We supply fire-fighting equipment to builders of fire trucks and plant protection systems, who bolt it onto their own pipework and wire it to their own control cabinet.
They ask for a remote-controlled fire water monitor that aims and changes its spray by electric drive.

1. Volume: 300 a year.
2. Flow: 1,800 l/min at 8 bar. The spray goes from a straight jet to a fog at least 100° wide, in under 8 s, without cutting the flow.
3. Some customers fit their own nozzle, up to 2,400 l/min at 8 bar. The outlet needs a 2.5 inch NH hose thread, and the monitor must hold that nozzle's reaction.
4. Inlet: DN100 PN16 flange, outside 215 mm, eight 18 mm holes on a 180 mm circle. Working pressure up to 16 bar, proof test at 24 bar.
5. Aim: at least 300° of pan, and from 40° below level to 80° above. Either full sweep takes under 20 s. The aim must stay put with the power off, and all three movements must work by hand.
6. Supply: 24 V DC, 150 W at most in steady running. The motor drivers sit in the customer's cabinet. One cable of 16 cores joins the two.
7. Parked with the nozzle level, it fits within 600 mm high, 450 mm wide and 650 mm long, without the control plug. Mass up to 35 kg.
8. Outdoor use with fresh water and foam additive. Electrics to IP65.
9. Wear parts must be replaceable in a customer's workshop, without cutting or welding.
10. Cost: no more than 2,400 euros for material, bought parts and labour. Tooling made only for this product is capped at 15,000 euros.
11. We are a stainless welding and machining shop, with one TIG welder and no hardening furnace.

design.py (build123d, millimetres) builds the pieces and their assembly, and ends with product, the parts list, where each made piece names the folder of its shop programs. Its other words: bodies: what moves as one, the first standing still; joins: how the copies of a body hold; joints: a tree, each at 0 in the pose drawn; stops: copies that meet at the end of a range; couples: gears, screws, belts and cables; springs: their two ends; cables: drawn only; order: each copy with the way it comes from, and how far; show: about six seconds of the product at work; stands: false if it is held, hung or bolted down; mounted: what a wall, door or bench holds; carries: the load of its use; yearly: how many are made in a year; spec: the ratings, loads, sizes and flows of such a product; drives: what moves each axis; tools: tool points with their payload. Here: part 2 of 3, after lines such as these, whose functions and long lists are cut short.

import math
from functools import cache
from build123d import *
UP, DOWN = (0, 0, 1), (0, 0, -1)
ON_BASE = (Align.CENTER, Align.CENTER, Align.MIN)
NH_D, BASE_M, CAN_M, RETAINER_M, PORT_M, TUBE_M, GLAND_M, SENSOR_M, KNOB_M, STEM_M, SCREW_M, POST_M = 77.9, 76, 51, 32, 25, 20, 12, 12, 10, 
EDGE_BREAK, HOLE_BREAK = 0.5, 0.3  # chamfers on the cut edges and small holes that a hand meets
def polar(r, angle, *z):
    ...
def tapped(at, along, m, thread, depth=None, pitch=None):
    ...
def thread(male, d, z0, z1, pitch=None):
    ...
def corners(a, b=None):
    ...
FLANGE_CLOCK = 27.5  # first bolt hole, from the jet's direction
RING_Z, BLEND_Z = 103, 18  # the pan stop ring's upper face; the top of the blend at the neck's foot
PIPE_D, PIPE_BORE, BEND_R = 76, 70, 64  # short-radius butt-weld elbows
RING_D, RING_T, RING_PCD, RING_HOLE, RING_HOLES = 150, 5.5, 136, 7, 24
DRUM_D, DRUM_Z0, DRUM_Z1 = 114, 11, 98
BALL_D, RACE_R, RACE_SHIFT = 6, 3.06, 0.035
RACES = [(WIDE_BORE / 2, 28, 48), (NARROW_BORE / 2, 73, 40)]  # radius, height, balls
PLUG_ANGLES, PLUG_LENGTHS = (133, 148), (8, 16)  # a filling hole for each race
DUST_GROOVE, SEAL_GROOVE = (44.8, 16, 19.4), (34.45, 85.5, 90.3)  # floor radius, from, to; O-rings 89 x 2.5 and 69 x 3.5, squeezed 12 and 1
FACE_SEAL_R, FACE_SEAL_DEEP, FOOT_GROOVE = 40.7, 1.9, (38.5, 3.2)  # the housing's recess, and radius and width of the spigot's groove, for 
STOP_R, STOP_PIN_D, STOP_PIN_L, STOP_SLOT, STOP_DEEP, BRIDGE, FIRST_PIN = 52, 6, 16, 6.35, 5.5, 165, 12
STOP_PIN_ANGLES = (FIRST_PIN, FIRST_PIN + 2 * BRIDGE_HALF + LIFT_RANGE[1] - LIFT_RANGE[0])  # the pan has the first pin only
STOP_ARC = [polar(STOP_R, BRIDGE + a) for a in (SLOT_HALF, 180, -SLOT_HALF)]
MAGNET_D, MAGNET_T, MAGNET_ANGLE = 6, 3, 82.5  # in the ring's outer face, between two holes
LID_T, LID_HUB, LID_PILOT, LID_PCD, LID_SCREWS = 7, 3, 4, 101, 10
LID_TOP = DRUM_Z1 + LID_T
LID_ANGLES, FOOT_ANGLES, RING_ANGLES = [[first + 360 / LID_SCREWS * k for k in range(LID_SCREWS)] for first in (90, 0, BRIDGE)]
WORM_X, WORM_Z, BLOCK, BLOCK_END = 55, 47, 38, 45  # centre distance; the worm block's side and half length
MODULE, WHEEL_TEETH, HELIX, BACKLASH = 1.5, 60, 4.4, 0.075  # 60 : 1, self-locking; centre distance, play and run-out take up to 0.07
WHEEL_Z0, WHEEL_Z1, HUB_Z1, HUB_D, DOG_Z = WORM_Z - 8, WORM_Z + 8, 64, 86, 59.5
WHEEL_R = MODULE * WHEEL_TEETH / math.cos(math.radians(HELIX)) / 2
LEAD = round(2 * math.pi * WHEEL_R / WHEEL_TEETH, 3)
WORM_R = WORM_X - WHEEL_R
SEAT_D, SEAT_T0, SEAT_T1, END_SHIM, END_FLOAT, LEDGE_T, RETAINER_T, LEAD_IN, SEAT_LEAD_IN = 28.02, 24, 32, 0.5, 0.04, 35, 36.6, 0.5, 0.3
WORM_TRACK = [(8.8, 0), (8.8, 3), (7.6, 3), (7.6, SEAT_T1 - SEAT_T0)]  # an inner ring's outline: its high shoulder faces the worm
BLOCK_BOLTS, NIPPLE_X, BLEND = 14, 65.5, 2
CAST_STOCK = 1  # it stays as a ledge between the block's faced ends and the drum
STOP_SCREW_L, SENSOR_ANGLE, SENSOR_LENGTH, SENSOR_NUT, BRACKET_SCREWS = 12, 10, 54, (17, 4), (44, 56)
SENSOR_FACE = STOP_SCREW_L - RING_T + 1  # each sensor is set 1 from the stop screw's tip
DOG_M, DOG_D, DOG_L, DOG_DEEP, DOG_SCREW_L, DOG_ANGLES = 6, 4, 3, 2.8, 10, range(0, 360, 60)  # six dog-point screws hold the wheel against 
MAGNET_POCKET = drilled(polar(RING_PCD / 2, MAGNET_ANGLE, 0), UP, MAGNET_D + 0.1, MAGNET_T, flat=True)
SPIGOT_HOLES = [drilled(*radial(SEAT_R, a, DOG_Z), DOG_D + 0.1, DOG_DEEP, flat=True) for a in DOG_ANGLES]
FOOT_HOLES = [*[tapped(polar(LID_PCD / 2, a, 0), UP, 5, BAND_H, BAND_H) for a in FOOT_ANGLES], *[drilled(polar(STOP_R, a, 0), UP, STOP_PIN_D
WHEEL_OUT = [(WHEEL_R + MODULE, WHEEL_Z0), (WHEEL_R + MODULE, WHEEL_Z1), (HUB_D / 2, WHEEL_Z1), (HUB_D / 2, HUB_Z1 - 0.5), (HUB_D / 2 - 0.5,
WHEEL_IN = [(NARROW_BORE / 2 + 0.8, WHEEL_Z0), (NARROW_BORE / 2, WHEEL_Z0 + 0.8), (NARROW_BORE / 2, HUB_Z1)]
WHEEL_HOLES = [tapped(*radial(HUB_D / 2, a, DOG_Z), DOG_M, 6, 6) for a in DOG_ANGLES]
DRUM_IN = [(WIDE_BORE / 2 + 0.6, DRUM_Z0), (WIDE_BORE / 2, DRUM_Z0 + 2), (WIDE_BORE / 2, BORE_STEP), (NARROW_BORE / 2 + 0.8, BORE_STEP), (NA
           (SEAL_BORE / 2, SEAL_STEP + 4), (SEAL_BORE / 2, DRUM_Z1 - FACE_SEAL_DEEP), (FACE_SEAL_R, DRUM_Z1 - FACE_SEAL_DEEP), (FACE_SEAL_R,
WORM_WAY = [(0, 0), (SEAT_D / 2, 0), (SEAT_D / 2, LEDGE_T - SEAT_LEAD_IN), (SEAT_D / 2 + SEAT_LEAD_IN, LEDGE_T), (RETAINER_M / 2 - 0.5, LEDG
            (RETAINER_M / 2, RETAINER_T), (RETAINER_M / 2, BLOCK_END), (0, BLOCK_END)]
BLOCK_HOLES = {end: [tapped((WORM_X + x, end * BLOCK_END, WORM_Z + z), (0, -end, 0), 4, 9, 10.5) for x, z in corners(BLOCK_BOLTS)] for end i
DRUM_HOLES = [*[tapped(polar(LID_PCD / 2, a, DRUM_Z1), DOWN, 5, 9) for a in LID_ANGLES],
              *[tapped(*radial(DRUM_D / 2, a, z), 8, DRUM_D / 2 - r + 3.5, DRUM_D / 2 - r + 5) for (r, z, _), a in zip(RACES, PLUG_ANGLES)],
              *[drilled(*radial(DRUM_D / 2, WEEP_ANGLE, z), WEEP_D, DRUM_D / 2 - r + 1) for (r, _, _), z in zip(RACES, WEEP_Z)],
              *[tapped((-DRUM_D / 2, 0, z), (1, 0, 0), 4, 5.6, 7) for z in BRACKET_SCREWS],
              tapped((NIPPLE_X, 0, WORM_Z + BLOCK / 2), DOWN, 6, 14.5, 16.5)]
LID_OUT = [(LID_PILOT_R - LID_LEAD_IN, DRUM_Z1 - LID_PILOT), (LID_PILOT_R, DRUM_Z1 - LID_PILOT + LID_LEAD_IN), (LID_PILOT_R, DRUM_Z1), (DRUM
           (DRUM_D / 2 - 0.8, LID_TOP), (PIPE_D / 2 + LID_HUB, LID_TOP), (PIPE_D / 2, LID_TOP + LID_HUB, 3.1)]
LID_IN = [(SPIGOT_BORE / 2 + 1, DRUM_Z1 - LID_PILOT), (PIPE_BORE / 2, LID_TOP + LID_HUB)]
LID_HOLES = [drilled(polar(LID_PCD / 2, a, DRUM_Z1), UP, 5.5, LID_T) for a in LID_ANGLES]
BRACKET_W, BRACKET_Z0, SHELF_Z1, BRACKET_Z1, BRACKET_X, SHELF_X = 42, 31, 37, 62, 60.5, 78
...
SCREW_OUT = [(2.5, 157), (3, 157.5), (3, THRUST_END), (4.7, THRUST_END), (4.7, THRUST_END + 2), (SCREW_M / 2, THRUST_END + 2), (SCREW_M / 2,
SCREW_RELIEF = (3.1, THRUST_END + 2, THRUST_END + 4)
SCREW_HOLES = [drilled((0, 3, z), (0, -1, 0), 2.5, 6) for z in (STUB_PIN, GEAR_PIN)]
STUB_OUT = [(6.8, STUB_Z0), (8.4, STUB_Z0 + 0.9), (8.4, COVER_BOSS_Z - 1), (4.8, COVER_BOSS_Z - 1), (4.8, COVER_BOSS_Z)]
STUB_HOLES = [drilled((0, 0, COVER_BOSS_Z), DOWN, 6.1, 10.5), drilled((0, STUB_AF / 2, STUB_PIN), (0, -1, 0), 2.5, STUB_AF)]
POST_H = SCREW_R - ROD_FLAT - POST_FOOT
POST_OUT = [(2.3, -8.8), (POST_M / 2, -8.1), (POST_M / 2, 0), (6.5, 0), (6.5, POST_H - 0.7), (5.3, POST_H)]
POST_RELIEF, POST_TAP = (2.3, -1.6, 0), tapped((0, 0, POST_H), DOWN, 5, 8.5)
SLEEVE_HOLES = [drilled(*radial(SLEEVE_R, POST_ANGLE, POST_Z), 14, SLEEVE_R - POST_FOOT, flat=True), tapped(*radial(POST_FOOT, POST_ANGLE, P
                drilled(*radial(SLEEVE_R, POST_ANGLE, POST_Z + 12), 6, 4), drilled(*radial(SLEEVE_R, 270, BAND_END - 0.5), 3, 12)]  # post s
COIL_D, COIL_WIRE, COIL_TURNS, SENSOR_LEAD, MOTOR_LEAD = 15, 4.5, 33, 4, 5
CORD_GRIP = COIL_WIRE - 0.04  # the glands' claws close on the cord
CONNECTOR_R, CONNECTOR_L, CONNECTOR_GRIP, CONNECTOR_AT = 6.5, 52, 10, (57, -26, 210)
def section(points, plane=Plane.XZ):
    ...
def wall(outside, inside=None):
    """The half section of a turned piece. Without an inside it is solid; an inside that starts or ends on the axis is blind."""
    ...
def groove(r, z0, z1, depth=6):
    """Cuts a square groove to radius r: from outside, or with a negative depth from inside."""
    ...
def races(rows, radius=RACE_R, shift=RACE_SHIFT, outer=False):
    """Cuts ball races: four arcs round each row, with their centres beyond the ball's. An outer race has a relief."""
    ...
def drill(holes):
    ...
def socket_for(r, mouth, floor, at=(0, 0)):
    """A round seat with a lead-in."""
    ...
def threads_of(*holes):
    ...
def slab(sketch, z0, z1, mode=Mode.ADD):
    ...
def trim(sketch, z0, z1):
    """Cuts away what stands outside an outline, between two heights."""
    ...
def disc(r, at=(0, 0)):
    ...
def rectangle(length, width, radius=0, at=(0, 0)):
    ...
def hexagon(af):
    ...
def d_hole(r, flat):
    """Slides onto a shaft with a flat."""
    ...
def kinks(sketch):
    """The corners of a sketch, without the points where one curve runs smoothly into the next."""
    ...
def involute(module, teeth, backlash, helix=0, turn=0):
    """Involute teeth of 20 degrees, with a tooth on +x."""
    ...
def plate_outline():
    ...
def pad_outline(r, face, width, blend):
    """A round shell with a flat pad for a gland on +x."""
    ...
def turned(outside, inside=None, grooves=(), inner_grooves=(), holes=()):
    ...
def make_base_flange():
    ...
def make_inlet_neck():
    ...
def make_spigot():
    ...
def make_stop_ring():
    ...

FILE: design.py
def make_worm_wheel():
    twist = math.degrees((WHEEL_Z1 - WORM_Z) * math.tan(math.radians(HELIX)) / WHEEL_R)
    with BuildPart() as wheel:
        loft([involute(MODULE, WHEEL_TEETH, BACKLASH, HELIX, way * twist).moved(Pos(0, 0, z)).face() for way, z in ((-1, WHEEL_Z0), (1, WHEEL_Z1))], ruled=True)
        revolve(wall(WHEEL_OUT[2:]), Axis.Z)
        revolve(wall(WHEEL_IN), Axis.Z, mode=Mode.SUBTRACT)
        drill(WHEEL_HOLES)
    return wheel.part


def housing_body(stock=0):
    """Drum and worm block as one casting; stock stands on the drum's ends."""
    footprint, r = rectangle(BLOCK + 8, 2 * (BLOCK_END + CAST_STOCK), at=(WORM_X - 4, 0)), DRUM_D / 2
    with BuildPart() as blends:
        for side in (1, -1):
            z = WORM_Z + side * BLOCK / 2
            revolve(section([(r - 1, z), (r + BLEND, z), (r, z + side * BLEND, side * BLEND), (r - 1, z + side * BLEND)]), Axis.Z)
        slab(footprint, DRUM_Z0, DRUM_Z1, Mode.INTERSECT)
    with BuildPart() as body:
        slab(disc(DRUM_D / 2), DRUM_Z0 - stock, DRUM_Z1 + stock)
        slab(footprint, WORM_Z - BLOCK / 2, WORM_Z + BLOCK / 2)
        fillet(body.edges().filter_by(Axis.Y).group_by(Axis.X)[-1], 1)
        add(blends.part)
    return body.part


def make_swivel_housing():
    with BuildSketch() as stop_slot:
        with BuildLine(mode=Mode.PRIVATE) as middle:
            ThreePointArc(*STOP_ARC)
        SlotArc(middle.edge(), STOP_SLOT)
    with BuildPart() as housing:
        add(housing_body())
        revolve(wall(DRUM_IN), Axis.Z, mode=Mode.SUBTRACT)
        races(RACES, outer=True)
        slab(stop_slot.sketch, DRUM_Z0, DRUM_Z0 + STOP_DEEP, Mode.SUBTRACT)
        for end in (1, -1):
            slab(rectangle(BLOCK + 2, 4, at=(WORM_X, end * (BLOCK_END + 2))), DRUM_Z0, DRUM_Z1, Mode.SUBTRACT)
            revolve(section(WORM_WAY, Plane((WORM_X, 0, WORM_Z), x_dir=(1, 0, 0), z_dir=(0, 0, end))), Axis((WORM_X, 0, WORM_Z), (0, 1, 0)), mode=Mode.SUBTRACT)
            drill(BLOCK_HOLES[end])
        drill(DRUM_HOLES)
    return housing.part


def make_loop_flange():
    return turned(LID_OUT, LID_IN, holes=LID_HOLES)


def make_loop_tube():
    return turned([(PIPE_D / 2, 0), (PIPE_D / 2, TUBE_L)], [(PIPE_BORE / 2, 0), (PIPE_BORE / 2, TUBE_L)])


def make_outlet():
    return turned(OUTLET_OUT, OUTLET_IN)


# ---- Worm drives
def make_worm():
    root, top, turns = WORM_R - 1.25 * MODULE, WORM_R + MODULE + 0.3, 5
    flank, start = (top - root) * math.tan(math.radians(20)), -turns * LEAD
    with BuildPart() as gap:  # one turn of the thread's gap
        with BuildLine() as path:
            Helix(LEAD, LEAD, root, (0, 0, start))
        sweep(section([(root, start - WORM_ROOT_W / 2), (top, start - WORM_ROOT_W / 2 - flank), (top, start + WORM_ROOT_W / 2 + flank), (root, start + WORM_ROOT_W / 2)]), path.line, is_frenet=True)
    with BuildPart() as worm:
        revolve(wall(WORM_OUT), Axis.Z)
        for relief in (WORM_RELIEF, *JOURNAL_RELIEFS):
            groove(*relief)
        for k in range(1, 2 * turns - 1):
            add(gap.part.moved(Pos(0, 0, k * LEAD)), mode=Mode.SUBTRACT)
        trim(rectangle(TANG_W, 4 * JOURNAL_R), WORM_END - TANG_H, WORM_END)
    return worm.part


def make_bearing_retainer():
    return turned(RETAINER_OUT, RETAINER_IN, inner_grooves=[RETAINER_GROOVE], holes=RETAINER_HOLES)


def make_motor_adapter():
    r, width, deep = ADAPTER_GROOVE
    with BuildPart() as adapter:
        slab(rectangle(BLOCK, BLOCK, 1), BLOCK_END, PLATE_Z0)
        slab(plate_outline(), PLATE_Z0, PLATE_Z1)
        slab(disc(ADAPTER_BORE / 2), BLOCK_END, PLATE_Z1, Mode.SUBTRACT)
        socket_for(PILOT_D / 2, BLOCK_END, RETAINER_TOP + 0.5)
        socket_for(RECESS_D / 2, PLATE_Z1, RECESS_Z)
        groove(r - width / 2, PLATE_Z1 - deep, PLATE_Z1, width)
        drill(ADAPTER_SCREWS + ADAPTER_SINKS + ADAPTER_TAPS)
    return adapter.part


def make_can_head():
    side = Plane((PLINTH, 0, GLAND_Z), x_dir=(0, 1, 0), z_dir=(1, 0, 0))
    with BuildPart() as head:
        revolve(wall(HEAD_OUT, HEAD_IN), Axis.Z)
        groove(*HEAD_GROOVE)
        trim(plate_outline(), PLATE_Z1, CAN_FLANGE)
        trim(pad_outline(CAN_D / 2, GLAND_FLAT, GLAND_SEAT + 1, HEAD_BLEND), CAN_SHOULDER, CAN_SEAM)
        extrude(side * (disc(GLAND_SEAT) - disc(GLAND_SEAT / 2)), GLAND_FLAT - PLINTH, mode=Mode.SUBTRACT)
        drill([*HEAD_HOLES, HEAD_GLAND])
    return head.part


def make_motor_can():
    with BuildPart() as can:
        revolve(wall(CAP_OUT, CAP_IN), Axis.Z)
        slab(rectangle(*CAP_SLOT[:2], 0.799), CAN_END - CAP_SLOT[2], CAN_END, Mode.SUBTRACT)
    return can.part


def make_coupler():
    with BuildPart() as coupler:
        revolve(wall(COUPLER_OUT, COUPLER_IN), Axis.Z)
        slab(d_hole(*MOTOR_SHAFT), COUPLER_Z0, COUPLER_Z1, Mode.SUBTRACT)
        trim(rectangle(4 * COUPLER_R, TANG_W), COUPLER_Z0, COUPLER_Z0 + TANG_H)
        drill([COUPLER_HOLE])
    return coupler.part


def make_coupler_disc():
    with BuildPart() as slider:
        revolve(wall(DISC_OUT), Axis.Z)
        slab(rectangle(TANG_W + TANG_PLAY, 4 * DISC_R), DISC_Z0, DISC_Z0 + TANG_H, Mode.SUBTRACT)
        slab(rectangle(4 * DISC_R, TANG_W + TANG_PLAY), DISC_Z1 - TANG_H, DISC_Z1, Mode.SUBTRACT)
    return slider.part


def bracket_outline(front):
    with BuildSketch() as sketch:
        with Locations((front - 20, 0)):
            Rectangle(40, BRACKET_W)
        if front == SHELF_X:
            fillet(sketch.vertices().group_by(Axis.X)[-1], 4)
        Circle(DRUM_D / 2, mode=Mode.SUBTRACT)
    return sketch.sketch


def make_sensor_bracket():
    with BuildPart() as bracket:
        slab(bracket_outline(SHELF_X), BRACKET_Z0, SHELF_Z1)
        slab(bracket_outline(BRACKET_X), SHELF_Z1, BRACKET_Z1)
        drill(BRACKET_HOLES)
    return bracket.part


# ---- Junction box
def round_room(offset):
    return rectangle(ROOM_L + 2 * offset, ROOM_W + 2 * offset, ROOM_R + offset, ROOM_AT)


def make_junction_box():
    middle, width, deep = BOX_GROOVE
    with BuildPart() as box:
        slab(rectangle(BOX_L, BOX_W, BOX_R), 0, BOX_H)
        slab(round_room(0), PAD_Z, BOX_H, Mode.SUBTRACT)
        slab(round_room(middle + width / 2) - round_room(middle - width / 2), BOX_H - deep, BOX_H, Mode.SUBTRACT)
        for well in BOX_WELLS:
            slab(rectangle(*well, ROOM_R, ROOM_AT), BOX_FLOOR, PAD_Z, Mode.SUBTRACT)
        drill(BOX_TOP_HOLES + BOX_SIDE_HOLES)
    return box.part


def make_box_lid():
    with BuildPart() as lid:
        slab(rectangle(BOX_L, BOX_W, BOX_R), 0, BOX_LID_T)
        drill(BOX_LID_HOLES)
    return lid.part


def make_box_strap():
    """Ties the box to the end of the worm block."""
    with BuildPart() as strap:
        with BuildSketch() as sketch:
            Polygon((8, -19.5), (26, -19.5), (40, -5), (40, 31), (20, 31), (8, 19.5), align=None)
            fillet(sketch.vertices(), 2)
            Circle(PILOT_D / 2 + 0.5, mode=Mode.SUBTRACT)
            with Locations(*[(BLOCK_BOLTS, y) for y in (-BLOCK_BOLTS, BLOCK_BOLTS)], *[(BLOCK / 2 + z, BOX_Z - WORM_Z + y) for y, z in STRAP_BOLTS]):
                Circle(2.25, mode=Mode.SUBTRACT)
        extrude(amount=STRAP_T)
    return strap.part


def make_junction_board():
    with BuildPart() as board:
        slab(rectangle(BOARD_L, BOARD_W), 0, BOARD_T)
        with Locations(*corners(*BOARD_HOLES)):
            Hole(1.6)
    return board.part


# ---- Nozzle
def union_outline():
    """Three pairs of ribs for the hose spanner."""
    with BuildSketch() as sketch:
        Circle(UNION_R)
        for lug in range(3):
            with PolarLocations(LUG_R - 8.2, 2, 120 * lug - LUG_SPAN / 4, LUG_SPAN):
                Circle(8)
        fillet(kinks(sketch), 6)
    return sketch.sketch


def make_hose_coupling():
    with BuildPart() as ribs:
        slab(union_outline(), UNION_Z0, UNION_Z1)
        chamfer(ribs.edges().filter_by(Plane.XY), EDGE_BREAK)
    with BuildPart() as union:
        revolve(wall(UNION_OUT, UNION_IN), Axis.Z)
        groove(*UNION_GROOVE, -4)
        races([UNION_RACE], *UNION_ARCH, outer=True)
        add(ribs.part, mode=Mode.INTERSECT)
        drill([UNION_PLUG])
    return union.part


def make_nozzle_base():
    with BuildPart() as base:
        revolve(wall(BASE_OUT, BASE_IN), Axis.Z)
        groove(*BASE_RELIEF)
        races([UNION_RACE], *UNION_ARCH)
        drill(BASE_HOLES)
    return base.part


def make_barrel():
    return turned(BARREL_OUT, BARREL_IN, [GUIDE_GROOVE, SLEEVE_SEAL])

def spider_windows():
    with BuildSketch() as sketch:
        Circle(WATER_R)
        Circle(SPIDER_HUB, mode=Mode.SUBTRACT)
        with PolarLocations(WATER_R / 2 + 1, VANES, 90):
            Rectangle(WATER_R + 2, VANE_T, mode=Mode.SUBTRACT)
        fillet(kinks(sketch), VANE_FILLET)
    return sketch.sketch


def make_stem_support():
    with BuildPart() as spider:
        revolve(wall(SPIDER_OUT, [(STEM_M / 2, BASE_Z1), (STEM_M / 2, SPIDER_Z1)]), Axis.Z)
        slab(spider_windows(), BASE_Z1, SPIDER_Z1, Mode.SUBTRACT)
    return spider.part


def make_stem():
    with BuildPart() as stem:
        revolve(wall(STEM_OUT), Axis.Z)
        groove(*STEM_RELIEF)
        drill([STEM_TAP])
        for side in (1, -1):  # spanner flats
            slab(rectangle(4, 20, at=(side * (STEM_FLATS[0] / 2 + 2), 0)), *STEM_FLATS[1:], Mode.SUBTRACT)
    return stem.part


def make_baffle():
    return turned(BAFFLE_OUT, BAFFLE_IN)


def make_pattern_sleeve():
    return turned(SLEEVE_OUT, SLEEVE_IN, [BEAD], holes=SLEEVE_HOLES)


def make_bumper():
    with BuildPart() as rib:
        extrude(section(RIB), RIB_W / 2, both=True)
        fillet([e for e in rib.edges() if abs(e.center().Y) > 1 and e.center().X > 66 and e.center().Z < RIM_Z0], 4)
    with BuildPart() as tooth:
        extrude(section(FOG_TOOTH), TOOTH_W / 2, both=True)
        fillet([e for e in tooth.edges() if abs(e.center().Y) > 1 and e.center().X > 72], 1.5)
    with BuildPart() as bumper:
        revolve(section(BUMPER), Axis.Z)
        with PolarLocations(0, RIBS, 360 / RIBS / 2):
            add(rib.part)
        with PolarLocations(0, FOG_TEETH, 360 / FOG_TEETH / 2):
            add(tooth.part)
    return bumper.part


# ---- Pattern actuator
def saddle_outline():
    with BuildSketch() as sketch:
        Circle(SADDLE_R)
        with Locations((0, FOOT_TOP / 2)):
            Rectangle(FOOT_W, FOOT_TOP)
        fillet([v for v in sketch.vertices() if 40 < v.Y < SADDLE_R], 3.5)
        Circle(BASE_R, mode=Mode.SUBTRACT)
        Polygon((0, 0), polar(100, 90 - SADDLE_SPAN / 2), (0, 200), polar(100, 90 + SADDLE_SPAN / 2), align=None, mode=Mode.INTERSECT)
    return sketch.sketch


def make_actuator_saddle():
    with BuildPart() as saddle:
        slab(saddle_outline(), SADDLE_Z0, SADDLE_Z1)
        drill(SADDLE_HOLES + SADDLE_TAPS)
    return saddle.part


def belt_line(big, small):
    """Two circles, on the motor and on the lead screw, with their tangents."""
    lean = math.degrees(math.acos((big - small) / (2 * GEAR_TEETH)))
    on = lambda at, r, a: (at[0] + polar(r, CASE_LEAN + a)[0], at[1] + polar(r, CASE_LEAN + a)[1])
    with BuildSketch() as sketch:
        with BuildLine():
            ThreePointArc(*[on(MOTOR_AT, big, a) for a in (lean, 180, -lean)])
            ThreePointArc(*[on(SCREW_AT, small, a) for a in (lean, 0, -lean)])
            for a in (lean, -lean):
                Line(on(MOTOR_AT, big, a), on(SCREW_AT, small, a))
        make_face()
    return sketch.sketch


def case_outline(tab=False):
    with BuildSketch() as sketch:
        add(belt_line(CASE_MOTOR_R, CASE_SCREW_R))
        with Locations(*EARS):
            Circle(EAR_R)
        if tab:
            with Locations((0, TAB_Y + 10)):
                RectangleRounded(FOOT_W, 20, 2)
        fillet(kinks(sketch), 3.3)
    return sketch.sketch


def make_actuator_case():
    with BuildPart() as case:
        slab(case_outline(tab=True), CASE_Z0, SADDLE_Z0)
        slab(case_outline(), SADDLE_Z0, CASE_Z1)
        chamfer(case.edges().group_by(Axis.Z)[-1], CASE_EDGE)
        slab(disc(TUBE_BOSS_R, SCREW_AT), CASE_Z1, TUBE_BOSS_Z)
        chamfer(case.edges().group_by(Axis.Z)[-1], TUBE_BOSS_EDGE)
        slab(belt_line(*GEAR_ROOM), CASE_Z0, GEAR_FLOOR, Mode.SUBTRACT)
        socket_for(MOTOR_PILOT_R, DRIVE_FACE, GEAR_FLOOR, MOTOR_AT)
        revolve(wall(POT_SOCKET).moved(Pos(*MOTOR_AT)), Axis((*MOTOR_AT, 0), UP), mode=Mode.SUBTRACT)
        slab(disc(SHOULDER_R, SCREW_AT), GEAR_FLOOR, THRUST_Z, Mode.SUBTRACT)
        slab(disc(THRUST_R + 0.01, SCREW_AT), THRUST_Z, TUBE_BOSS_Z, Mode.SUBTRACT)  # bearing 30/6
        slab(disc(TUBE_M / 2 - 0.5, SCREW_AT), TUBE_FLOOR, TUBE_BOSS_Z, Mode.SUBTRACT)
        slab(disc(TUBE_M / 2, SCREW_AT), TUBE_FOOT, TUBE_BOSS_Z, Mode.SUBTRACT)
        drill([*CASE_TAPS, *CASE_HOLES, IDLER_HOLE, *LOCK_HOLES])
    return case.part


def make_actuator_cover():
    with BuildPart() as cover:
        slab(case_outline(), COVER_Z0, CASE_Z0)
        chamfer(cover.edges().group_by(Axis.Z)[0], CASE_EDGE)
        slab(disc(COVER_BOSS_R, SCREW_AT), COVER_BOSS_Z, COVER_Z0)
        slab(belt_line(*COVER_RIM[0]) - belt_line(*COVER_RIM[1]), CASE_Z0, CASE_Z0 + COVER_RIM_H)
        socket_for(LIP_SEAL[1] / 2, COVER_BOSS_Z, LIP_SEAL_Z + LIP_SEAL[2], SCREW_AT)  # shaft seal 6 x 15 x 4
        slab(disc(GEAR_HUB_R + 0.7, SCREW_AT), COVER_BOSS_Z, CASE_Z0, Mode.SUBTRACT)
        drill(COVER_HOLES)
    return cover.part


def make_actuator_can():
    with BuildPart() as pot:
        add(turned(POT_OUT, POT_IN, POT_GROOVES))
        trim(pad_outline(POT_R, POT_FLAT, POT_SEAT, POT_BLEND), POT_WAIST, POT_END)
        drill([POT_GLAND])
    return pot.part


def make_screw_tube():
    return turned(TUBE_OUT, TUBE_IN, [TUBE_RELIEF], [TUBE_SEAL])


def make_drive_nut():
    return turned(NUT_OUT, NUT_IN)


def make_push_rod():
    with BuildPart() as rod:
        revolve(wall(ROD_OUT), Axis.Z)
        for side in (1, -1):
            slab(rectangle(4, 20, at=(side * (ROD_FLAT + 2), 0)), ROD_SHOULDER, ROD_END, Mode.SUBTRACT)
        drill(ROD_HOLES)
    return rod.part


def make_lead_screw():
    with BuildPart() as screw:
        revolve(wall(SCREW_OUT), Axis.Z)
        groove(*SCREW_RELIEF)
        drill(SCREW_HOLES)
    return screw.part


def make_drive_gear():
    with BuildPart() as gear:
        slab(involute(1, GEAR_TEETH, 0.1), GEAR_Z0, GEAR_Z1)
        slab(d_hole(*GEAR_SHAFT), GEAR_Z0, GEAR_Z1, Mode.SUBTRACT)
    return gear.part


def make_screw_gear():
    with BuildPart() as gear:
        slab(involute(1, GEAR_TEETH, 0.1), GEAR_Z0, GEAR_Z1)
        revolve(wall(SCREW_GEAR_OUT), Axis.Z)
        drill(SCREW_GEAR_HOLES)
    return gear.part


def make_idler_gear():
    with BuildPart() as gear:
        slab(involute(1, GEAR_TEETH, 0.1), GEAR_Z0, GEAR_Z1)
        slab(disc(IDLER_BORE / 2), GEAR_Z0, GEAR_Z1, Mode.SUBTRACT)
    return gear.part


def make_override_stub():
    with BuildPart() as stub:
        revolve(wall(STUB_OUT), Axis.Z)
        slab(hexagon(STUB_AF), STUB_Z0, COVER_BOSS_Z, Mode.INTERSECT)
        drill(STUB_HOLES)
    return stub.part


def make_drive_post():
    with BuildPart() as post:
        revolve(wall(POST_OUT), Axis.Z)
        slab(hexagon(POST_AF), -10, POST_H, Mode.INTERSECT)
        groove(*POST_RELIEF)
        drill([POST_TAP])
    return post.part


# ---- Bought parts
def make_elbow():
    """Starts at the origin along +z and bends toward +x."""
    with BuildPart() as elbow:
        with BuildSketch():
            Circle(PIPE_D / 2)
            Circle(PIPE_BORE / 2, mode=Mode.SUBTRACT)
        revolve(axis=Axis((BEND_R, 0, 0), (0, 1, 0)), revolution_arc=90)
    return elbow.part


KEY, HEAD, NUT_AF = {3: 2.5, 4: 3, 5: 4, 8: 6}, {3: 5.5, 4: 7, 5: 8.5, 8: 13}, {5: 8, 6: 10, 10: 16}


@cache
def make_cap_screw(m, length):
    with BuildPart() as screw:
        revolve(wall([(0.38 * m, -length), (m / 2, 0.12 * m - length), (m / 2, 0), (HEAD[m] / 2, 0), (HEAD[m] / 2, 0.9 * m), (HEAD[m] / 2 - 0.08 * m, m)]), Axis.Z)
        slab(hexagon(KEY[m]), 0.45 * m, m, Mode.SUBTRACT)
    return screw.part


def make_countersunk_screw(m, length):
    with BuildPart() as screw:
        revolve(wall([(0.4 * m, -length), (m / 2, 0.1 * m - length), (m / 2, -0.62 * m), (1.12 * m, 0)]), Axis.Z)
        slab(hexagon(m / 2 + 0.5), -0.43 * m, 0, Mode.SUBTRACT)
    return screw.part


def make_set_screw(m, length):
    with BuildPart() as screw:
        revolve(wall([(0.425 * m, -length), (m / 2, 0.075 * m - length), (m / 2, 0)]), Axis.Z)
        slab(hexagon(m / 2), -0.48 * m, 0, Mode.SUBTRACT)
    return screw.part


def make_dog_screw():
    with BuildPart() as screw:
        revolve(wall([(DOG_D / 2, -DOG_SCREW_L), (DOG_D / 2, DOG_L - DOG_SCREW_L), (DOG_M / 2, DOG_L + 0.6 - DOG_SCREW_L), (DOG_M / 2, 0)]), Axis.Z)
        slab(hexagon(DOG_M / 2), -3.5, 0, Mode.SUBTRACT)
    return screw.part


def make_nut(m, af, height):
    with BuildPart() as nut:
        revolve(wall([(af / 2, 0), (0.58 * af, 0.05 * af), (0.58 * af, height - 0.05 * af), (af / 2, height)], [(m / 2, 0), (m / 2, height)] if m else None), Axis.Z)
        slab(hexagon(af), 0, height, Mode.INTERSECT)
    return nut.part


def make_hex_bolt(m, length, height):
    with BuildPart() as bolt:
        add(make_nut(0, NUT_AF[m], height))
        revolve(wall([(0.4 * m, -length), (m / 2, 0.1 * m - length), (m / 2, 0)]), Axis.Z)
    return bolt.part


def make_ring(bore, outside, height):
    return turned([(outside / 2, 0), (outside / 2, height)], [(bore / 2, 0), (bore / 2, height)] if bore else None)


def make_spring_pin(d, length):
    """As pressed into its hole, from z = 0 down. The slot faces -y."""
    with BuildPart() as pin:
        revolve(wall([(0.4 * d, -length), (d / 2, 0.19 * d - length), (d / 2, -0.19 * d), (0.4 * d, 0)], [(0.3 * d, -length), (0.3 * d, 0)]), Axis.Z)
        slab(rectangle(0.12 * d, d, at=(0, -d / 2)), -length, 0, Mode.SUBTRACT)
    return pin.part


def make_o_ring(bore, cord):
    with BuildPart() as ring:
        Torus((bore + cord) / 2, cord / 2)
    return ring.part


def make_box_gasket():
    """An O-ring, as it lies in the box's groove."""
    path = round_room(BOX_GROOVE[0]).wire()
    with BuildPart() as ring:
        with BuildSketch(Plane(path @ 0, z_dir=path % 0)):
            Circle(0.75)
        sweep(path=path)
    return ring.part


def make_lip_seal(bore, outside, width):
    """The dust lip lies at z = 0, on the weather's side."""
    r, rim = bore / 2, outside / 2
    with BuildPart() as seal:
        revolve(section([(r + 1, 0), (rim - 0.3, 0), (rim, 0.4), (rim, width - 0.4), (rim - 0.3, width), (rim - 1.1, width), (rim - 1.1, 1.2), (r + 1.7, 1.2), (r + 1.7, width - 0.2), (r + 0.7, width - 0.2),
                         (r, 0.72 * width), (r + 0.7, 1.2), (r, 0.5), (r, 0.2)]), Axis.Z)
    return seal.part


def make_ball():
    with BuildPart() as ball:
        Sphere(BALL_D / 2)
    return ball.part


def make_bearing_inner(bore, track):
    return turned(track, [(bore / 2, 0), (bore / 2, track[-1][1])])


def make_bearing_outer(track, outside):
    """The outer ring with its balls, which stand back from the faces."""
    (low, _), *shoulders, (high, width) = [(r + 0.03, z) for r, z in track]
    rim = outside / 2 - 2
    return turned([(outside / 2, 0), (outside / 2, width)], [(rim, 0), (rim, 0.3), (low, 0.3), *shoulders, (high, width - 0.3), (rim, width - 0.3), (rim, width)])


def make_grease_nipple():
    with BuildPart() as nipple:
        revolve(wall([(2.4, -5.5), (3, -4.9), (3, 3), (2.45, 4.4), (2.45, 5.8), (3.25, 6.8), (3.25, 7.9), (1.6, 10.5)]), Axis.Z)
        slab(hexagon(7), 0, 3)
        slab(disc(1), 9.7, 10.5, Mode.SUBTRACT)
    return nipple.part


def make_knob():
    with BuildPart() as knob:
        with BuildSketch() as star:
            Circle(KNOB_D / 2)
            with PolarLocations(KNOB_D / 2 + 7, 5, 36):
                Circle(14, mode=Mode.SUBTRACT)
            fillet(kinks(star), 2.5)
        extrude(amount=KNOB_H)
        revolve(wall([(KNOB_HUB / 2 - 0.5, 0), (KNOB_HUB / 2, KNOB_HEAD), (KNOB_D / 2 + 1, KNOB_HEAD), (KNOB_D / 2 + 1, KNOB_H - 3), (8, KNOB_H, -60)]), Axis.Z, mode=Mode.INTERSECT)
        slab(disc(5), 0, 20, Mode.SUBTRACT)
    return knob.part


def make_gearmotor(gearbox):
    """Gearbox, motor with its split flux ring, and Hall encoder; the shaft points to -z."""
    end = gearbox + MOTOR_L
    with BuildPart() as motor:
        revolve(wall([(12.5, -2), (12.5, 0), (21, 0), (21, gearbox), (19.5, gearbox), (21.2, gearbox + 2), (21.2, end), (16, end), (16, end + ENCODER_L)]), Axis.Z)
        with BuildSketch(Plane.XY.offset(gearbox + 6)):
            Circle(22.5)
            with Locations((22, 0)):
                Rectangle(6, 10, mode=Mode.SUBTRACT)
        extrude(amount=34)
        slab(disc(4.03), -2, 10, Mode.SUBTRACT)
        for k in range(4):
            slab(disc(2, polar(MOTOR_PCD / 2, 45 + 90 * k)), 0, 6, Mode.SUBTRACT)
    return motor.part


def make_motor_shaft(r, flat, out):
    with BuildPart() as shaft:
        slab(disc(r - 0.01), -out, 9.9)
        slab(rectangle(4, 20, at=(flat + 2, 0)), -out, 12 - out, Mode.SUBTRACT)
    return shaft.part


def make_pattern_motor():
    with BuildPart() as motor:
        revolve(wall([(8, -2), (8, 0), (16, 0), (16, 26), (13.85, 26), (13.85, PATTERN_MOTOR_L), (5, PATTERN_MOTOR_L), (5, PATTERN_MOTOR_L + 3)]), Axis.Z)
        slab(disc(3.03), -2, 10, Mode.SUBTRACT)
        for y in (-13, 13):
            slab(disc(1.5, (0, y)), 0, 6, Mode.SUBTRACT)
    return motor.part


def make_gland(m, stub, af, height, holes):
    with BuildPart() as gland:
        revolve(wall([(m / 2, -stub), (m / 2, 0), (0.48 * af, 0), (0.48 * af, 0.7 * height), (0.27 * af, height, -0.4 * af)]), Axis.Z)
        for z0, z1 in ((0.05, 0.24), (0.3, 0.64)):
            slab(hexagon(af), z0 * height, z1 * height)
        for at, d in holes:
            slab(disc(d / 2, at), -stub, height, Mode.SUBTRACT)
    return gland.part


def make_elbow_gland():
    """The cable leaves along +x."""
    snout = Plane((0, 0, GLAND_RISE), x_dir=(0, 1, 0), z_dir=(1, 0, 0))
    with BuildPart() as gland:
        revolve(wall([(GLAND_M / 2, -GLAND_STUB), (GLAND_M / 2, 0), (8.5, 0), (8.5, GLAND_RISE + 1), (1, GLAND_RISE + 8.5, -7.6)]), Axis.Z)
        slab(hexagon(18), 1, 5)
        extrude(snout * disc(5.5), GLAND_SNOUT)
        extrude(snout.offset(9) * hexagon(13), GLAND_SNOUT - 10)
        extrude(snout * disc(2.6), GLAND_SNOUT, mode=Mode.SUBTRACT)
        slab(disc(4), -GLAND_STUB, GLAND_RISE + 3, Mode.SUBTRACT)
    return gland.part


def make_cord_connector():
    """Plug and socket, screwed together; each end clamps its cord."""
    half = [(CONNECTOR_R - 2.5, 0), (CONNECTOR_R - 0.5, 3), (CONNECTOR_R - 0.5, 10), (CONNECTOR_R - 1, 10), (CONNECTOR_R - 1, 20), (CONNECTOR_R, 20)]
    with BuildPart() as connector:
        revolve(wall([*half, *[(r, CONNECTOR_L - z) for r, z in half[::-1]]]), Axis.Z)
        for z in (0, CONNECTOR_L - CONNECTOR_GRIP):
            slab(disc(CORD_GRIP / 2), z, z + CONNECTOR_GRIP, Mode.SUBTRACT)
    return connector.part


def make_cable_tie(bore):
    with BuildPart() as tie:
        slab(disc(bore / 2 + 1), -1.8, 1.8)
        slab(rectangle(4, 5, 0.8, (bore / 2 + 2.5, 0)), -2.6, 2.6)
        slab(disc(bore / 2), -3, 3, Mode.SUBTRACT)
    return tie.part


def make_sensor():
    return turned([(SENSOR_M / 2 - 0.6, 0), (SENSOR_M / 2, 0.6), (SENSOR_M / 2, SENSOR_LENGTH - 5), (3.5, SENSOR_LENGTH - 5), (3, SENSOR_LENGTH)])


def make_socket():
    with BuildPart() as socket:
        revolve(wall([(10, -7), (10, 0), (12, 0), (12, 3), (10, 3), (10, 14)], [(0, 4), (8.5, 4), (8.5, 14)]), Axis.Z)
        for r, n in ((6.3, 11), (2.8, 5)):
            with PolarLocations(r, n):
                with Locations((0, 0, 4)):
                    Cylinder(0.6, 7, align=ON_BASE)
        slab(rectangle(2, 2, at=(-8.2, 0)), 4, 13)  # key
    return socket.part


def make_coiled_cord(length):
    pitch = length / COIL_TURNS
    with BuildPart() as cord:
        with BuildLine() as path:
            Helix(pitch, length, (COIL_D - COIL_WIRE) / 2)
        with BuildSketch(Plane(path.line @ 0, z_dir=path.line % 0)):
            Circle(COIL_WIRE / 2)
        sweep(is_frenet=True)
    return cord.part


def make_cord_lead(route):
    """A straight end of the coiled cord, as it is laid: points with their directions."""
    with BuildPart() as lead:
        with BuildLine() as path:
            for (a, along_a), (b, along_b) in zip(route, route[1:]):
                Spline(a, b, tangents=(along_a, along_b))
        with BuildSketch(Plane(route[0][0], z_dir=route[0][1])):
            Circle(COIL_WIRE / 2)
        sweep(path=path.wire())
    return lead.part


# ---- Places
def aim(at, along, x_dir=None):
    return Location(Plane(at, x_dir=x_dir, z_dir=along))


def seat(hole, lift=0):
    """Where a screw's head bears at the mouth of a hole."""
    return aim(Vector(hole["at"]) - Vector(hole["along"]) * lift, -Vector(hole["along"]))


def point(frame, *at):
    return [round(v, 3) for v in (frame * Pos(*at)).position]


def way(frame, *along):
    return [round(v, 6) for v in (frame * Pos(*along)).position - frame.position]


def Z(z):
    return Pos(0, 0, z)


FLIP = Rot(180, 0, 0)
PAN = Z(RING_Z) * Rot(0, 0, PAN_CLOCK)
LIFT = Pos(LIFT_X, LIFT_Y, LIFT_Z) * Rot(90, 0, 0)
SWIVELS = (PAN, LIFT)
GEARED = [s * Rot(0, 0, a) for s, a in zip(SWIVELS, SPIGOT_CLOCKS)]  # a tooth gap faces the worm
RINGS = [s * Z(-RING_T) * Rot(0, 0, a) for s, a in zip(SWIVELS, RING_CLOCKS)]
STOPS = [ring * Pos(*polar(RING_PCD / 2, a)) for ring, a in zip(RINGS, STOP_HOLES)]
STOP_PINS = [s * Pos(*polar(STOP_R, a)) for k, s in enumerate(GEARED) for a in STOP_PIN_ANGLES[:k + 1]]
DRIVES = (PAN * Pos(WORM_X, 0, WORM_Z) * Rot(-90, 0, 0), LIFT * Pos(WORM_X, 0, WORM_Z) * Rot(90, 0, 0))
CANS = (DRIVES[0], DRIVES[1] * Rot(0, 0, 90))  # +x is the gland's side
ENDS = [d * turn for d in DRIVES for turn in (Location(), FLIP)]
SENSORS = [s * Pos(*polar(RING_PCD / 2, 180 + a, SENSOR_FACE)) for s in SWIVELS for a in (-SENSOR_ANGLE, SENSOR_ANGLE)]
LEAN = Vector(LIFT_X, 0, LIFT_Z - LOOP_Z).normalized()
JET = Vector(polar(1, ELEVATION)[0], 0, polar(1, ELEVATION)[1])
ELBOWS = [aim((0, 0, LOOP_Z - BEND_R), UP, (0, -1, 0)), aim((0, LOOP_Y, LOOP_Z), (0, -1, 0), LEAN), aim((LIFT_X, LOOP_Y, LIFT_Z), (0, -1, 0), -LEAN), aim((LIFT_X, -BEND_R, LIFT_Z), (0, 1, 0), JET)]
NOZZLE = aim((LIFT_X, 0, LIFT_Z), JET, (0, 1, 0))
UNION = NOZZLE * Rot(0, 0, LUG_CLOCK)
CONNECTOR = NOZZLE * aim(CONNECTOR_AT, (0, 1, 0))
DRIVE, IDLER, SCREW = [NOZZLE * Pos(*at) * Rot(0, 0, CASE_LEAN) for at in (MOTOR_AT, IDLER_AT, SCREW_AT)]
POT, ROD = NOZZLE * Pos(*MOTOR_AT) * Rot(0, 0, POT_GLAND_ANGLE), NOZZLE * Pos(*SCREW_AT) * Rot(0, 0, POST_ANGLE)
POST = NOZZLE * aim(polar(POST_FOOT, POST_ANGLE, POST_Z), polar(1, POST_ANGLE, 0), UP)
BOX = PAN * aim((WORM_X + BLOCK / 2, BOX_L / 2 - BLOCK_END, BOX_Z), (1, 0, 0), (0, 1, 0))
STRAP = PAN * aim((WORM_X, -BLOCK_END, WORM_Z), (0, -1, 0), (1, 0, 0))
BOARD, BOX_LID = BOX * Pos(*ROOM_AT, PAD_Z), BOX * Z(BOX_H)
GLANDS = [*[c * aim(HEAD_GLAND["at"], (1, 0, 0), snout) for c, snout in zip(CANS, (DOWN, (0, *polar(1, 50))))], POT * seat(POT_GLAND)]
SNOUTS = [g * aim((0, 0, GLAND_RISE), (1, 0, 0)) for g in GLANDS[:2]]
BOX_GLAND = BOX * aim(BOX_SIDE_HOLES[0]["at"], (1, 0, 0), (0, 1, 0))
BOX_PORTS = [(0, 0), *[polar(5.4, a) for a in (0, 60, 240, 300, 120, 180)]]
COIL_LOW, COIL_HIGH = Vector(114, -26, 224), Vector(221, 44, 357)
BALL_ROWS = [*[(s, *row, hole) for s in SWIVELS for row, hole in zip(RACES, PLUG_ANGLES)], (UNION, *UNION_RACE, UNION_PLUG_ANGLE)]
BALLS = [(s, r, z, hole, 360 / n * k) for s, r, z, n, hole in BALL_ROWS for k in range(n)]  # angles count from the filling hole
BALL_PLUGS = [s * aim(polar(r + RACE_R + PLUG_LENGTHS[k % 2], hole, z), polar(1, hole, 0)) for k, (s, r, z, _, hole) in enumerate(BALL_ROWS)]
# The four screwed flanges: the face under the washers, the screws' angles, and where the elbow leaves. Hexagon bolts stand under an elbow and round the neck, for a spanner
FLANGES = [(PAN * Z(LID_TOP), LID_ANGLES, 270 - PAN_CLOCK), (LIFT * Z(LID_TOP), LID_ANGLES, 270 - LOOP_LEAN),
           (RINGS[0] * FLIP, [-a for a in RING_ANGLES], None), (RINGS[1] * FLIP, [-a for a in RING_ANGLES], -ELEVATION)]
FLANGE_PLACES = [(face * Pos(*polar(LID_PCD / 2, a)), bend is None or abs((a - bend + 180) % 360 - 180) < 40) for face, angles, bend in FLANGES for a in angles]
COIL = aim(COIL_LOW, COIL_HIGH - COIL_LOW, (COIL_HIGH - COIL_LOW).cross(Vector(0, 1, 0)))
COIL_ENDS = [COIL * Pos((COIL_D - COIL_WIRE) / 2, 0, z) for z in (0, (COIL_HIGH - COIL_LOW).length)]
LOOM = [Vector(at) for at in ((52, -167, 262), (28, -162, 233), (-22, -141, 210), (-66, -120, 194), (-95, -97, 175))]  # the tied bundle, from beside the loop to the box
TIES = (0, 2)  # points of the bundle
PLUGS = {"J1": (-14.5, 3.5), "J2": (0, -12), "J3": (9.1, -12), "J4": (18.2, -12), "J5": (7, 7.3), "J6": (7, 1.2), "J7": (-17.5, 14), "J8": (-8, 14), "J9": (1.5, 14), "J10": (11, 14)}  # on the board


def through(frame, *heights, back=False):
    """Points on a frame's z axis, with the direction along it."""
    return [(Vector(point(frame, 0, 0, z)), Vector(way(frame, *(DOWN if back else UP)))) for z in heights]


def laid(start, points, end):
    """A route from fixed first points, smoothly through free ones, to fixed last points."""
    line = [start[-1][0], *map(Vector, points), end[0][0]]
    return [*start, *[(b, ((b - a).normalized() + (c - b).normalized()).normalized()) for a, b, c in zip(line, line[1:], line[2:])], *end]


def bundle_section(k):
    """The frame across the bundle at its point k."""
    line = [LOOM[0] + Vector(8, 0, 25), *LOOM, Vector(point(BOX_GLAND, 0, 0, PORT_GLAND[2]))]
    back = (line[k] - line[k + 2]).normalized()
    return aim(LOOM[k], back, Vector(0, 1, 0).cross(back) if k < 2 else Vector(UP) - back * back.Z)


def to_box(port, start, points, first):
    """A lead that joins the bundle at its point 'first' and keeps its place in it, into the box."""
    bundle = [point(bundle_section(k), *BOX_PORTS[port], 0) for k in range(first, len(LOOM))]
    return laid(start, [*points, *bundle], through(BOX_GLAND * Pos(*BOX_PORTS[port]), PORT_GLAND[2] + 1, -9, back=True))


LOWER_LEAD = to_box(0, [(COIL_ENDS[0].position, Vector(way(COIL, 0, -1, -0.15)))], [(98, -29, 226), (71, -58, 235), (39, -99, 223), (6, -127, 214)], 2)
UPPER_LEAD = laid([(COIL_ENDS[1].position, Vector(way(COIL, 0, 1, 0.15)))], [(231, 51, 366)], through(CONNECTOR, -2, CONNECTOR_GRIP))
ACTUATOR_LEAD = laid(through(CONNECTOR, CONNECTOR_L - CONNECTOR_GRIP, CONNECTOR_L + 2), [], through(GLANDS[2], 19, -GLAND_STUB, back=True))
mid = lambda g: (g[1] + g[2]) / 2

if __name__ == "__main__":
    spigot, stop_ring, wheel, housing, loop_flange = make_spigot(), make_stop_ring(), make_worm_wheel(), make_swivel_housing(), make_loop_flange()
    worm, retainer, adapter, head, can, coupler, bracket = make_worm(), make_bearing_retainer(), make_motor_adapter(), make_can_head(), make_motor_can(), make_coupler(), make_sensor_bracket()
    elbow, ball, knob, sensor, dog_screw, gland = make_elbow(), make_ball(), make_knob(), make_sensor(), make_dog_screw(), make_elbow_gland()
    assembly = Compound(children=[
        Rot(0, 0, FLANGE_CLOCK) * make_base_flange(),  # Base flange-1
        Location() * make_inlet_neck(),  # Inlet neck-1
        *[s * spigot for s in GEARED],  # Spigot
        *[s * stop_ring for s in RINGS],  # Stop ring
        *[p * make_ring(0, STOP_PIN_D, STOP_PIN_L) for p in STOP_PINS],  # Stop pin
        *[s * Z(mid(DUST_GROOVE)) * make_o_ring(89, 2.5) for s in SWIVELS],  # Dust seal
        *[s * Z(mid(SEAL_GROOVE)) * make_o_ring(69, 3.5) for s in SWIVELS],  # Pressure seal
        *[s * wheel for s in GEARED],  # Worm wheel
        *[s * seat(h, DOG_SCREW_L - DOG_DEEP) * dog_screw for s in GEARED for h in SPIGOT_HOLES],  # Wheel screw
        *[s * housing for s in SWIVELS],  # Swivel housing
        *[s * Pos(*polar(r, hole + a, z)) * ball for s, r, z, hole, a in BALLS],  # Ball
        *[p * make_set_screw(8, PLUG_LENGTHS[0]) for p in BALL_PLUGS[::2]],  # Short ball plug
        *[p * make_set_screw(8, PLUG_LENGTHS[1]) for p in BALL_PLUGS[1::2]],  # Long ball plug
        *[s * Pos(NIPPLE_X, 0, WORM_Z + BLOCK / 2) * make_grease_nipple() for s in SWIVELS],  # Grease nipple
        *[s * Z(z + FACE_SEAL_DEEP / 2) * make_o_ring(75, 2.5) for z in (DRUM_Z1 - FACE_SEAL_DEEP, 0) for s in SWIVELS],  # Flange seal
        *[s * loop_flange for s in SWIVELS],  # Loop flange
        *[p * make_ring(5.3, 10, 1) for p, _ in FLANGE_PLACES],  # Flange washer
        *[p * Z(1) * make_cap_screw(5, 14) for p, covered in FLANGE_PLACES if not covered],  # Flange screw
        *[p * Z(1) * make_hex_bolt(5, 14, 3.5) for p, covered in FLANGE_PLACES if covered],  # Flange bolt
        *[p * elbow for p in ELBOWS],  # Elbow
        aim((0, -BEND_R, LOOP_Z), (0, -1, 0)) * make_loop_tube(),  # Loop tube-1
        *[p * FLIP * make_hex_bolt(6, STOP_SCREW_L, 4) for p in STOPS],  # Stop screw
        *[p * Z(RING_T) * make_nut(6, 10, 5.2) for p in STOPS],  # Stop nut
        *[s * Rot(0, 0, 180) * bracket for s in SWIVELS],  # Sensor bracket
        *[s * Rot(0, 0, 180) * seat(h) * make_cap_screw(4, 8) for s in SWIVELS for h in BRACKET_HOLES[2:]],  # Bracket screw
        *[SENSORS[k] * sensor for k in (0, 1, 3)],  # Limit sensor
        SENSORS[2] * sensor,  # Magnet sensor-1
        RINGS[1] * Pos(MAGNET_POCKET["at"]) * make_ring(0, MAGNET_D, MAGNET_T),  # Limit magnet-1
        *[p * Z(BRACKET_Z0 - SENSOR_FACE - SENSOR_NUT[1]) * make_nut(SENSOR_M, *SENSOR_NUT) for p in SENSORS],  # Sensor nut
        *[d * worm for d in DRIVES],  # Worm
        *[e * Z(SEAT_T0) * make_bearing_inner(2 * JOURNAL_R, WORM_TRACK) for e in ENDS],  # Worm bearing inner
        *[e * Z(SEAT_T0) * make_bearing_outer(WORM_TRACK, 28) for e in ENDS],  # Worm bearing outer
        *[e * Z(SEAT_T1) * make_ring(20, 27.9, END_SHIM) for e in ENDS],  # Bearing shim
        *[e * retainer for e in ENDS],  # Bearing retainer
        *[e * Z(mid(RETAINER_GROOVE)) * make_o_ring(12, 2) for e in ENDS],  # Worm seal
        *[d * FLIP * Z(-WORM_RELIEF[1]) * make_nut(10, 16, 5) for d in DRIVES],  # Knob nut
        *[d * FLIP * Z(5 - WORM_RELIEF[1]) * Rot(0, 0, 5) * knob for d in DRIVES],  # Override knob
        *[d * adapter for d in DRIVES],  # Motor adapter
        *[d * seat(h, ADAPTER_SEAT - PLATE_Z1) * make_cap_screw(4, 30) for d in DRIVES for h in ADAPTER_SCREWS],  # Adapter screw
        *[d * coupler for d in DRIVES],  # Coupler
        *[d * make_coupler_disc() for d in DRIVES],  # Coupler disc
        *[d * seat(COUPLER_HOLE, MOTOR_SHAFT[1] + 6 - COUPLER_R) * make_set_screw(4, 6) for d in DRIVES],  # Coupler screw
        *[d * Z(PLATE_Z1 - ADAPTER_GROOVE[2] / 2) * make_o_ring(49, 1.5) for d in DRIVES],  # Adapter seal
        *[c * head for c in CANS],  # Can head
        CANS[0] * Z(MOTOR_FACE) * make_gearmotor(PAN_GEARBOX),  # Pan motor-1
        CANS[1] * Z(MOTOR_FACE) * make_gearmotor(LIFT_GEARBOX),  # Elevation motor-1
        DRIVES[0] * Z(MOTOR_FACE) * make_motor_shaft(*MOTOR_SHAFT, 22),  # Pan motor shaft-1
        DRIVES[1] * Z(MOTOR_FACE) * make_motor_shaft(*MOTOR_SHAFT, 22),  # Elevation motor shaft-1
        *[c * seat(h) * make_cap_screw(4, 10) for c in CANS for h in HEAD_HOLES[:4]],  # Motor screw
        *[c * seat(h, CAN_FLANGE - PLATE_Z1) * make_cap_screw(4, 12) for c in CANS for h in ADAPTER_TAPS],  # Can screw
        *[c * Z(mid(HEAD_GROOVE)) * make_o_ring(49, 1.5) for c in CANS],  # Can seal
        *[c * Rot(0, 0, 15) * can for c in CANS],  # Motor can
        *[p * gland for p in GLANDS[:2]],  # Motor gland
        GLANDS[2] * make_gland(GLAND_M, GLAND_STUB, 15, 16, [((0, 0), CORD_GRIP)]),  # Actuator gland-1
        BOX * make_junction_box(),  # Junction box-1
        STRAP * make_box_strap(),  # Box strap-1
        *[STRAP * Pos(BLOCK_BOLTS, y, STRAP_T) * make_cap_screw(4, 10) for y in (-BLOCK_BOLTS, BLOCK_BOLTS)],  # Strap screw
        *[BOX * seat(h, STRAP_T) * make_cap_screw(4, 10) for h in BOX_SIDE_HOLES[1:]],  # Strap screw
        BOARD * make_junction_board(),  # Junction board-1
        *[BOX * Pos(x, y, PAD_Z + BOARD_T) * make_cap_screw(3, 5) for x, y in BOARD_AT],  # Board screw
        BOX_LID * Z(-BOX_GROOVE[2] / 2) * make_box_gasket(),  # Box gasket-1
        BOX_LID * make_box_lid(),  # Box lid-1
        *[BOX_LID * seat(h) * make_cap_screw(3, 12) for h in BOX_LID_HOLES[1:]],  # Lid screw
        BOX_GLAND * make_gland(PORT_M, *PORT_GLAND, zip(BOX_PORTS, (CORD_GRIP, *[SENSOR_LEAD] * 4, *[MOTOR_LEAD] * 2))),  # Box gland-1
        BOX_LID * seat(BOX_LID_HOLES[0]) * make_socket(),  # Control socket-1
        *[bundle_section(k) * make_cable_tie(15.8) for k in TIES],  # Cable tie
        COIL * make_coiled_cord((COIL_HIGH - COIL_LOW).length),  # Coiled cord-1
        Location() * make_cord_lead(LOWER_LEAD),  # Lower cord end-1
        Location() * make_cord_lead(UPPER_LEAD),  # Upper cord end-1
        CONNECTOR * make_cord_connector(),  # Cord connector-1
        Location() * make_cord_lead(ACTUATOR_LEAD),  # Actuator lead-1
        NOZZLE * make_outlet(),  # Outlet-1
        UNION * make_hose_coupling(),  # Hose coupling-1
        NOZZLE * Z((NH_Z1 + BASE_Z0 - GASKET_T) / 2) * make_ring(GASKET_BORE, GASKET_D, GASKET_T),  # Coupling gasket-1
        NOZZLE * make_nozzle_base(),  # Nozzle base-1
        NOZZLE * Z(BAND_Z + 0.8) * make_o_ring(76, 2),  # Barrel seal-1
        NOZZLE * make_barrel(),  # Barrel-1
        NOZZLE * make_stem_support(),  # Stem support-1
        NOZZLE * make_stem(),  # Stem-1
        NOZZLE * Z(STEM_Z1) * make_ring(8, 14, SHIM_T),  # Flow shim-1
        NOZZLE * make_baffle(),  # Baffle-1
        NOZZLE * Z(BOSS_Z1) * make_ring(8.4, 16, TIP_WASHER),  # Baffle washer-1
        NOZZLE * Z(BOSS_Z1 + TIP_WASHER) * make_cap_screw(8, 80),  # Baffle screw-1
        NOZZLE * Z(GUIDE_GROOVE[1] + 0.1) * make_ring(2 * GUIDE_GROOVE[0], 2 * BAND_R + 0.1, 5.8),  # Guide ring-1
        NOZZLE * Z(mid(SLEEVE_SEAL)) * make_o_ring(74, 3.5),  # Sleeve seal-1
        NOZZLE * make_pattern_sleeve(),  # Pattern sleeve-1
        NOZZLE * Rot(0, 0, RIB_CLOCK - 180 / RIBS) * make_bumper(),  # Bumper-1
        NOZZLE * make_actuator_saddle(),  # Actuator saddle-1
        *[NOZZLE * seat(h) * make_countersunk_screw(4, 12) for h in SADDLE_HOLES],  # Saddle screw
        NOZZLE * make_actuator_case(),  # Actuator case-1
        *[NOZZLE * seat(h) * make_cap_screw(5, 14) for h in CASE_HOLES[:2]],  # Foot screw
        NOZZLE * make_actuator_cover(),  # Actuator cover-1
        *[NOZZLE * seat(h) * make_cap_screw(3, 10) for h in COVER_HOLES],  # Cover screw
        DRIVE * Z(DRIVE_FACE) * make_pattern_motor(),  # Pattern motor-1
        DRIVE * Z(DRIVE_FACE) * make_motor_shaft(*GEAR_SHAFT, 13.5),  # Pattern motor shaft-1
        *[NOZZLE * seat(h) * make_countersunk_screw(3, 10) for h in CASE_HOLES[2:]],  # Pattern motor screw
        POT * make_actuator_can(),  # Actuator can-1
        POT * Z(mid(POT_GROOVES[1])) * make_o_ring(37, 1.5),  # Actuator seal-1
        *[NOZZLE * seat(h) * make_set_screw(3, 5) for h in LOCK_HOLES],  # Can lock screw
        DRIVE * make_drive_gear(),  # Drive gear-1
        SCREW * make_screw_gear(),  # Screw gear-1
        SCREW * seat(SCREW_GEAR_HOLES[1], -0.5) * make_spring_pin(2.5, 10),  # Gear pin-1
        IDLER * Rot(0, 0, 180 / GEAR_TEETH) * make_idler_gear(),  # Idler gear-1
        IDLER * Z(CASE_Z0) * make_ring(0, 4, 14),  # Idler pin-1
        SCREW * make_lead_screw(),  # Lead screw-1
        SCREW * Z(THRUST_Z) * make_bearing_inner(6, THRUST_TRACK),  # Screw bearing inner-1
        SCREW * Z(THRUST_Z) * make_bearing_outer(THRUST_TRACK, 2 * THRUST_R),  # Screw bearing outer-1
        SCREW * Z(THRUST_END) * make_ring(12, 18, THRUST_WASHER),  # Thrust washer-1
        *[SCREW * Z(z) * make_o_ring(12, BUFFER) for z in (TUBE_Z0 + BUFFER / 2, TUBE_SHOULDER - BUFFER / 2)],  # Nut buffer
        SCREW * Z(LIP_SEAL_Z) * make_lip_seal(*LIP_SEAL),  # Shaft seal-1
        SCREW * make_override_stub(),  # Override stub-1
        SCREW * seat(STUB_HOLES[1], -1.1) * make_spring_pin(2.5, 12),  # Stub pin-1
        SCREW * make_screw_tube(),  # Screw tube-1
        SCREW * Z(mid(TUBE_SEAL)) * make_o_ring(12, 2),  # Rod seal-1
        SCREW * make_drive_nut(),  # Drive nut-1
        ROD * make_push_rod(),  # Push rod-1
        POST * make_drive_post(),  # Drive post-1
        ROD * seat(ROD_HOLES[1]) * make_cap_screw(5, 16),  # Post screw-1
    ])


# ---- Product
def made(name, material, finish, *threads):
    return {name: {"folder": name.lower().replace(" ", "_"), "material": material, "finish": finish, **({"threads": list(threads)} if threads else {})}}


def bought(name, what, finish="stainless steel", **more):
    return {name: {"bought": what, "finish": finish, **more}}


def copies(name, first, last=None):
    return [f"{name}-{k}" for k in range(first, (last or first) + 1)]


def share(name, count, k):
    """The copies of one swivel or drive: k is 0 for the pan, 1 for the elevation."""
    return copies(name, k * count + 1, (k + 1) * count)


def ones(*names):
    return [f"{name}-1" for name in names]


def put(names, frame, along, travel, **more):
    return {"put": [names] if isinstance(names, str) else names, "from": way(frame, *along), "travel": travel, **more}


STEEL, ALLOY, BRONZE, BRASS = "stainless steel 304", "aluminium 6061-T6", "phosphor bronze", "brass C360"
RED, BLACK, RUBBER, WORLD = "#b5121b paint", "#17171a paint", "black rubber", Location()
ANODISED = "#17171a anodised aluminium"
AXES, SWIVEL_BALLS = ("pan", "elevation"), sum(n for _, _, n in RACES)
PAN_MOTOR, LIFT_MOTOR = "planetary gear motor 42 mm, 24 V 45 W, 24:1, 240 rpm, 1.35 N m, Hall encoder", "planetary gear motor 42 mm, 24 V 45 W, 61:1, 102 rpm, 2.7 N m, Hall encoder"
PATTERN_MOTOR = "planetary gear motor 32 mm, 24 V 20 W, 27:1, 260 rpm, 0.5 N m"
WORM_BEARING, SCREW_BEARING = "angular contact ball bearing 7001 AC, 12 x 28 x 8, stainless", "double-row angular contact ball bearing 30/6-2RS, 6 x 17 x 9, stainless"
MOTOR_TAPS = threads_of(*[tapped(polar(MOTOR_PCD / 2, 45 + 90 * k, 0), UP, 4, 6) for k in range(4)])
SHAFTS = ("Pan motor shaft-1", "Elevation motor shaft-1")
MOTORS = ("Pan motor-1", "Elevation motor-1")
FASTENERS = [f"Flange {'bolt' if covered else 'screw'}-{sum(other == covered for _, other in FLANGE_PLACES[:n + 1])}" for n, (_, covered) in enumerate(FLANGE_PLACES)]
FLANGE_SETS = [(share("Flange washer", LID_SCREWS, k), FASTENERS[k * LID_SCREWS:(k + 1) * LID_SCREWS]) for k in range(len(FLANGES))]
SENSOR_PAIRS = (copies("Limit sensor", 1, 2), ["Magnet sensor-1", "Limit sensor-3"])
STOP_PIN_SETS = (["Stop pin-1"], copies("Stop pin", 2, 3))
UNION_BALLS = copies("Ball", 2 * SWIVEL_BALLS + 1, len(BALLS))

pieces = {
    **made("Base flange", STEEL, RED), **made("Inlet neck", STEEL, RED), **made("Spigot", STEEL, BLACK, *threads_of(*FOOT_HOLES)), **made("Stop ring", STEEL, RED),
    **made("Worm wheel", BRONZE, "bronze", *threads_of(*WHEEL_HOLES)), **made("Loop flange", STEEL, RED), **made("Loop tube", STEEL, RED),
    **made("Swivel housing", STEEL, RED, *threads_of(*DRUM_HOLES, *BLOCK_HOLES[1], *BLOCK_HOLES[-1], *[tapped((WORM_X, e * BLOCK_END, WORM_Z), (0, -e, 0), RETAINER_M, BLOCK_END - RETAINER_T) for e in (1, -1)])),
    **made("Outlet", STEEL, RED, thread(True, NH_D, NH_Z0 + 5, NH_Z1 - 2)),
    **made("Worm", STEEL, "stainless steel", thread(True, KNOB_M, -KNOB_END, WORM_RELIEF[1])),
    **made("Bearing retainer", STEEL, "stainless steel", thread(True, RETAINER_M, RETAINER_T + 0.4, BLOCK_END - 0.2)),
    **made("Motor adapter", ALLOY, ANODISED, *threads_of(*ADAPTER_TAPS)), **made("Can head", ALLOY, ANODISED, thread(True, CAN_M, HEAD_GROOVE[2], HEAD_END), *threads_of(HEAD_GLAND)),
    **made("Motor can", ALLOY, ANODISED, thread(False, CAN_M, CAP_THREAD_Z, HEAD_END + 2)), **made("Coupler", STEEL, "stainless steel", *threads_of(COUPLER_HOLE)), **made("Coupler disc", BRONZE, "bronze"),
    **made("Sensor bracket", ALLOY, ANODISED, *threads_of(*BRACKET_HOLES)), **made("Junction box", ALLOY, ANODISED, *threads_of(*BOX_TOP_HOLES, *BOX_SIDE_HOLES)),
    **made("Box lid", ALLOY, ANODISED, *threads_of(*BOX_LID_HOLES)), **made("Box strap", STEEL, BLACK), **made("Junction board", "FR4", "green plastic"),
    **made("Hose coupling", ALLOY, ANODISED, thread(False, NH_D, UNION_Z0, UNION_GROOVE[1]), *threads_of(UNION_PLUG)),
    **made("Nozzle base", ALLOY, ANODISED, thread(True, BASE_M, BASE_RELIEF[2], BASE_Z1), *threads_of(*BASE_HOLES)),
    **made("Barrel", ALLOY, "#c4162f anodised aluminium", thread(False, BASE_M, BAND_Z + 1.6, BASE_Z1 + 2)),
    **made("Stem support", ALLOY, ANODISED, thread(False, STEM_M, BASE_Z1, SPIDER_Z1)), **made("Stem", STEEL, "stainless steel", thread(True, STEM_M, BASE_Z1 + 1, SPIDER_Z1 - 3), *threads_of(STEM_TAP)),
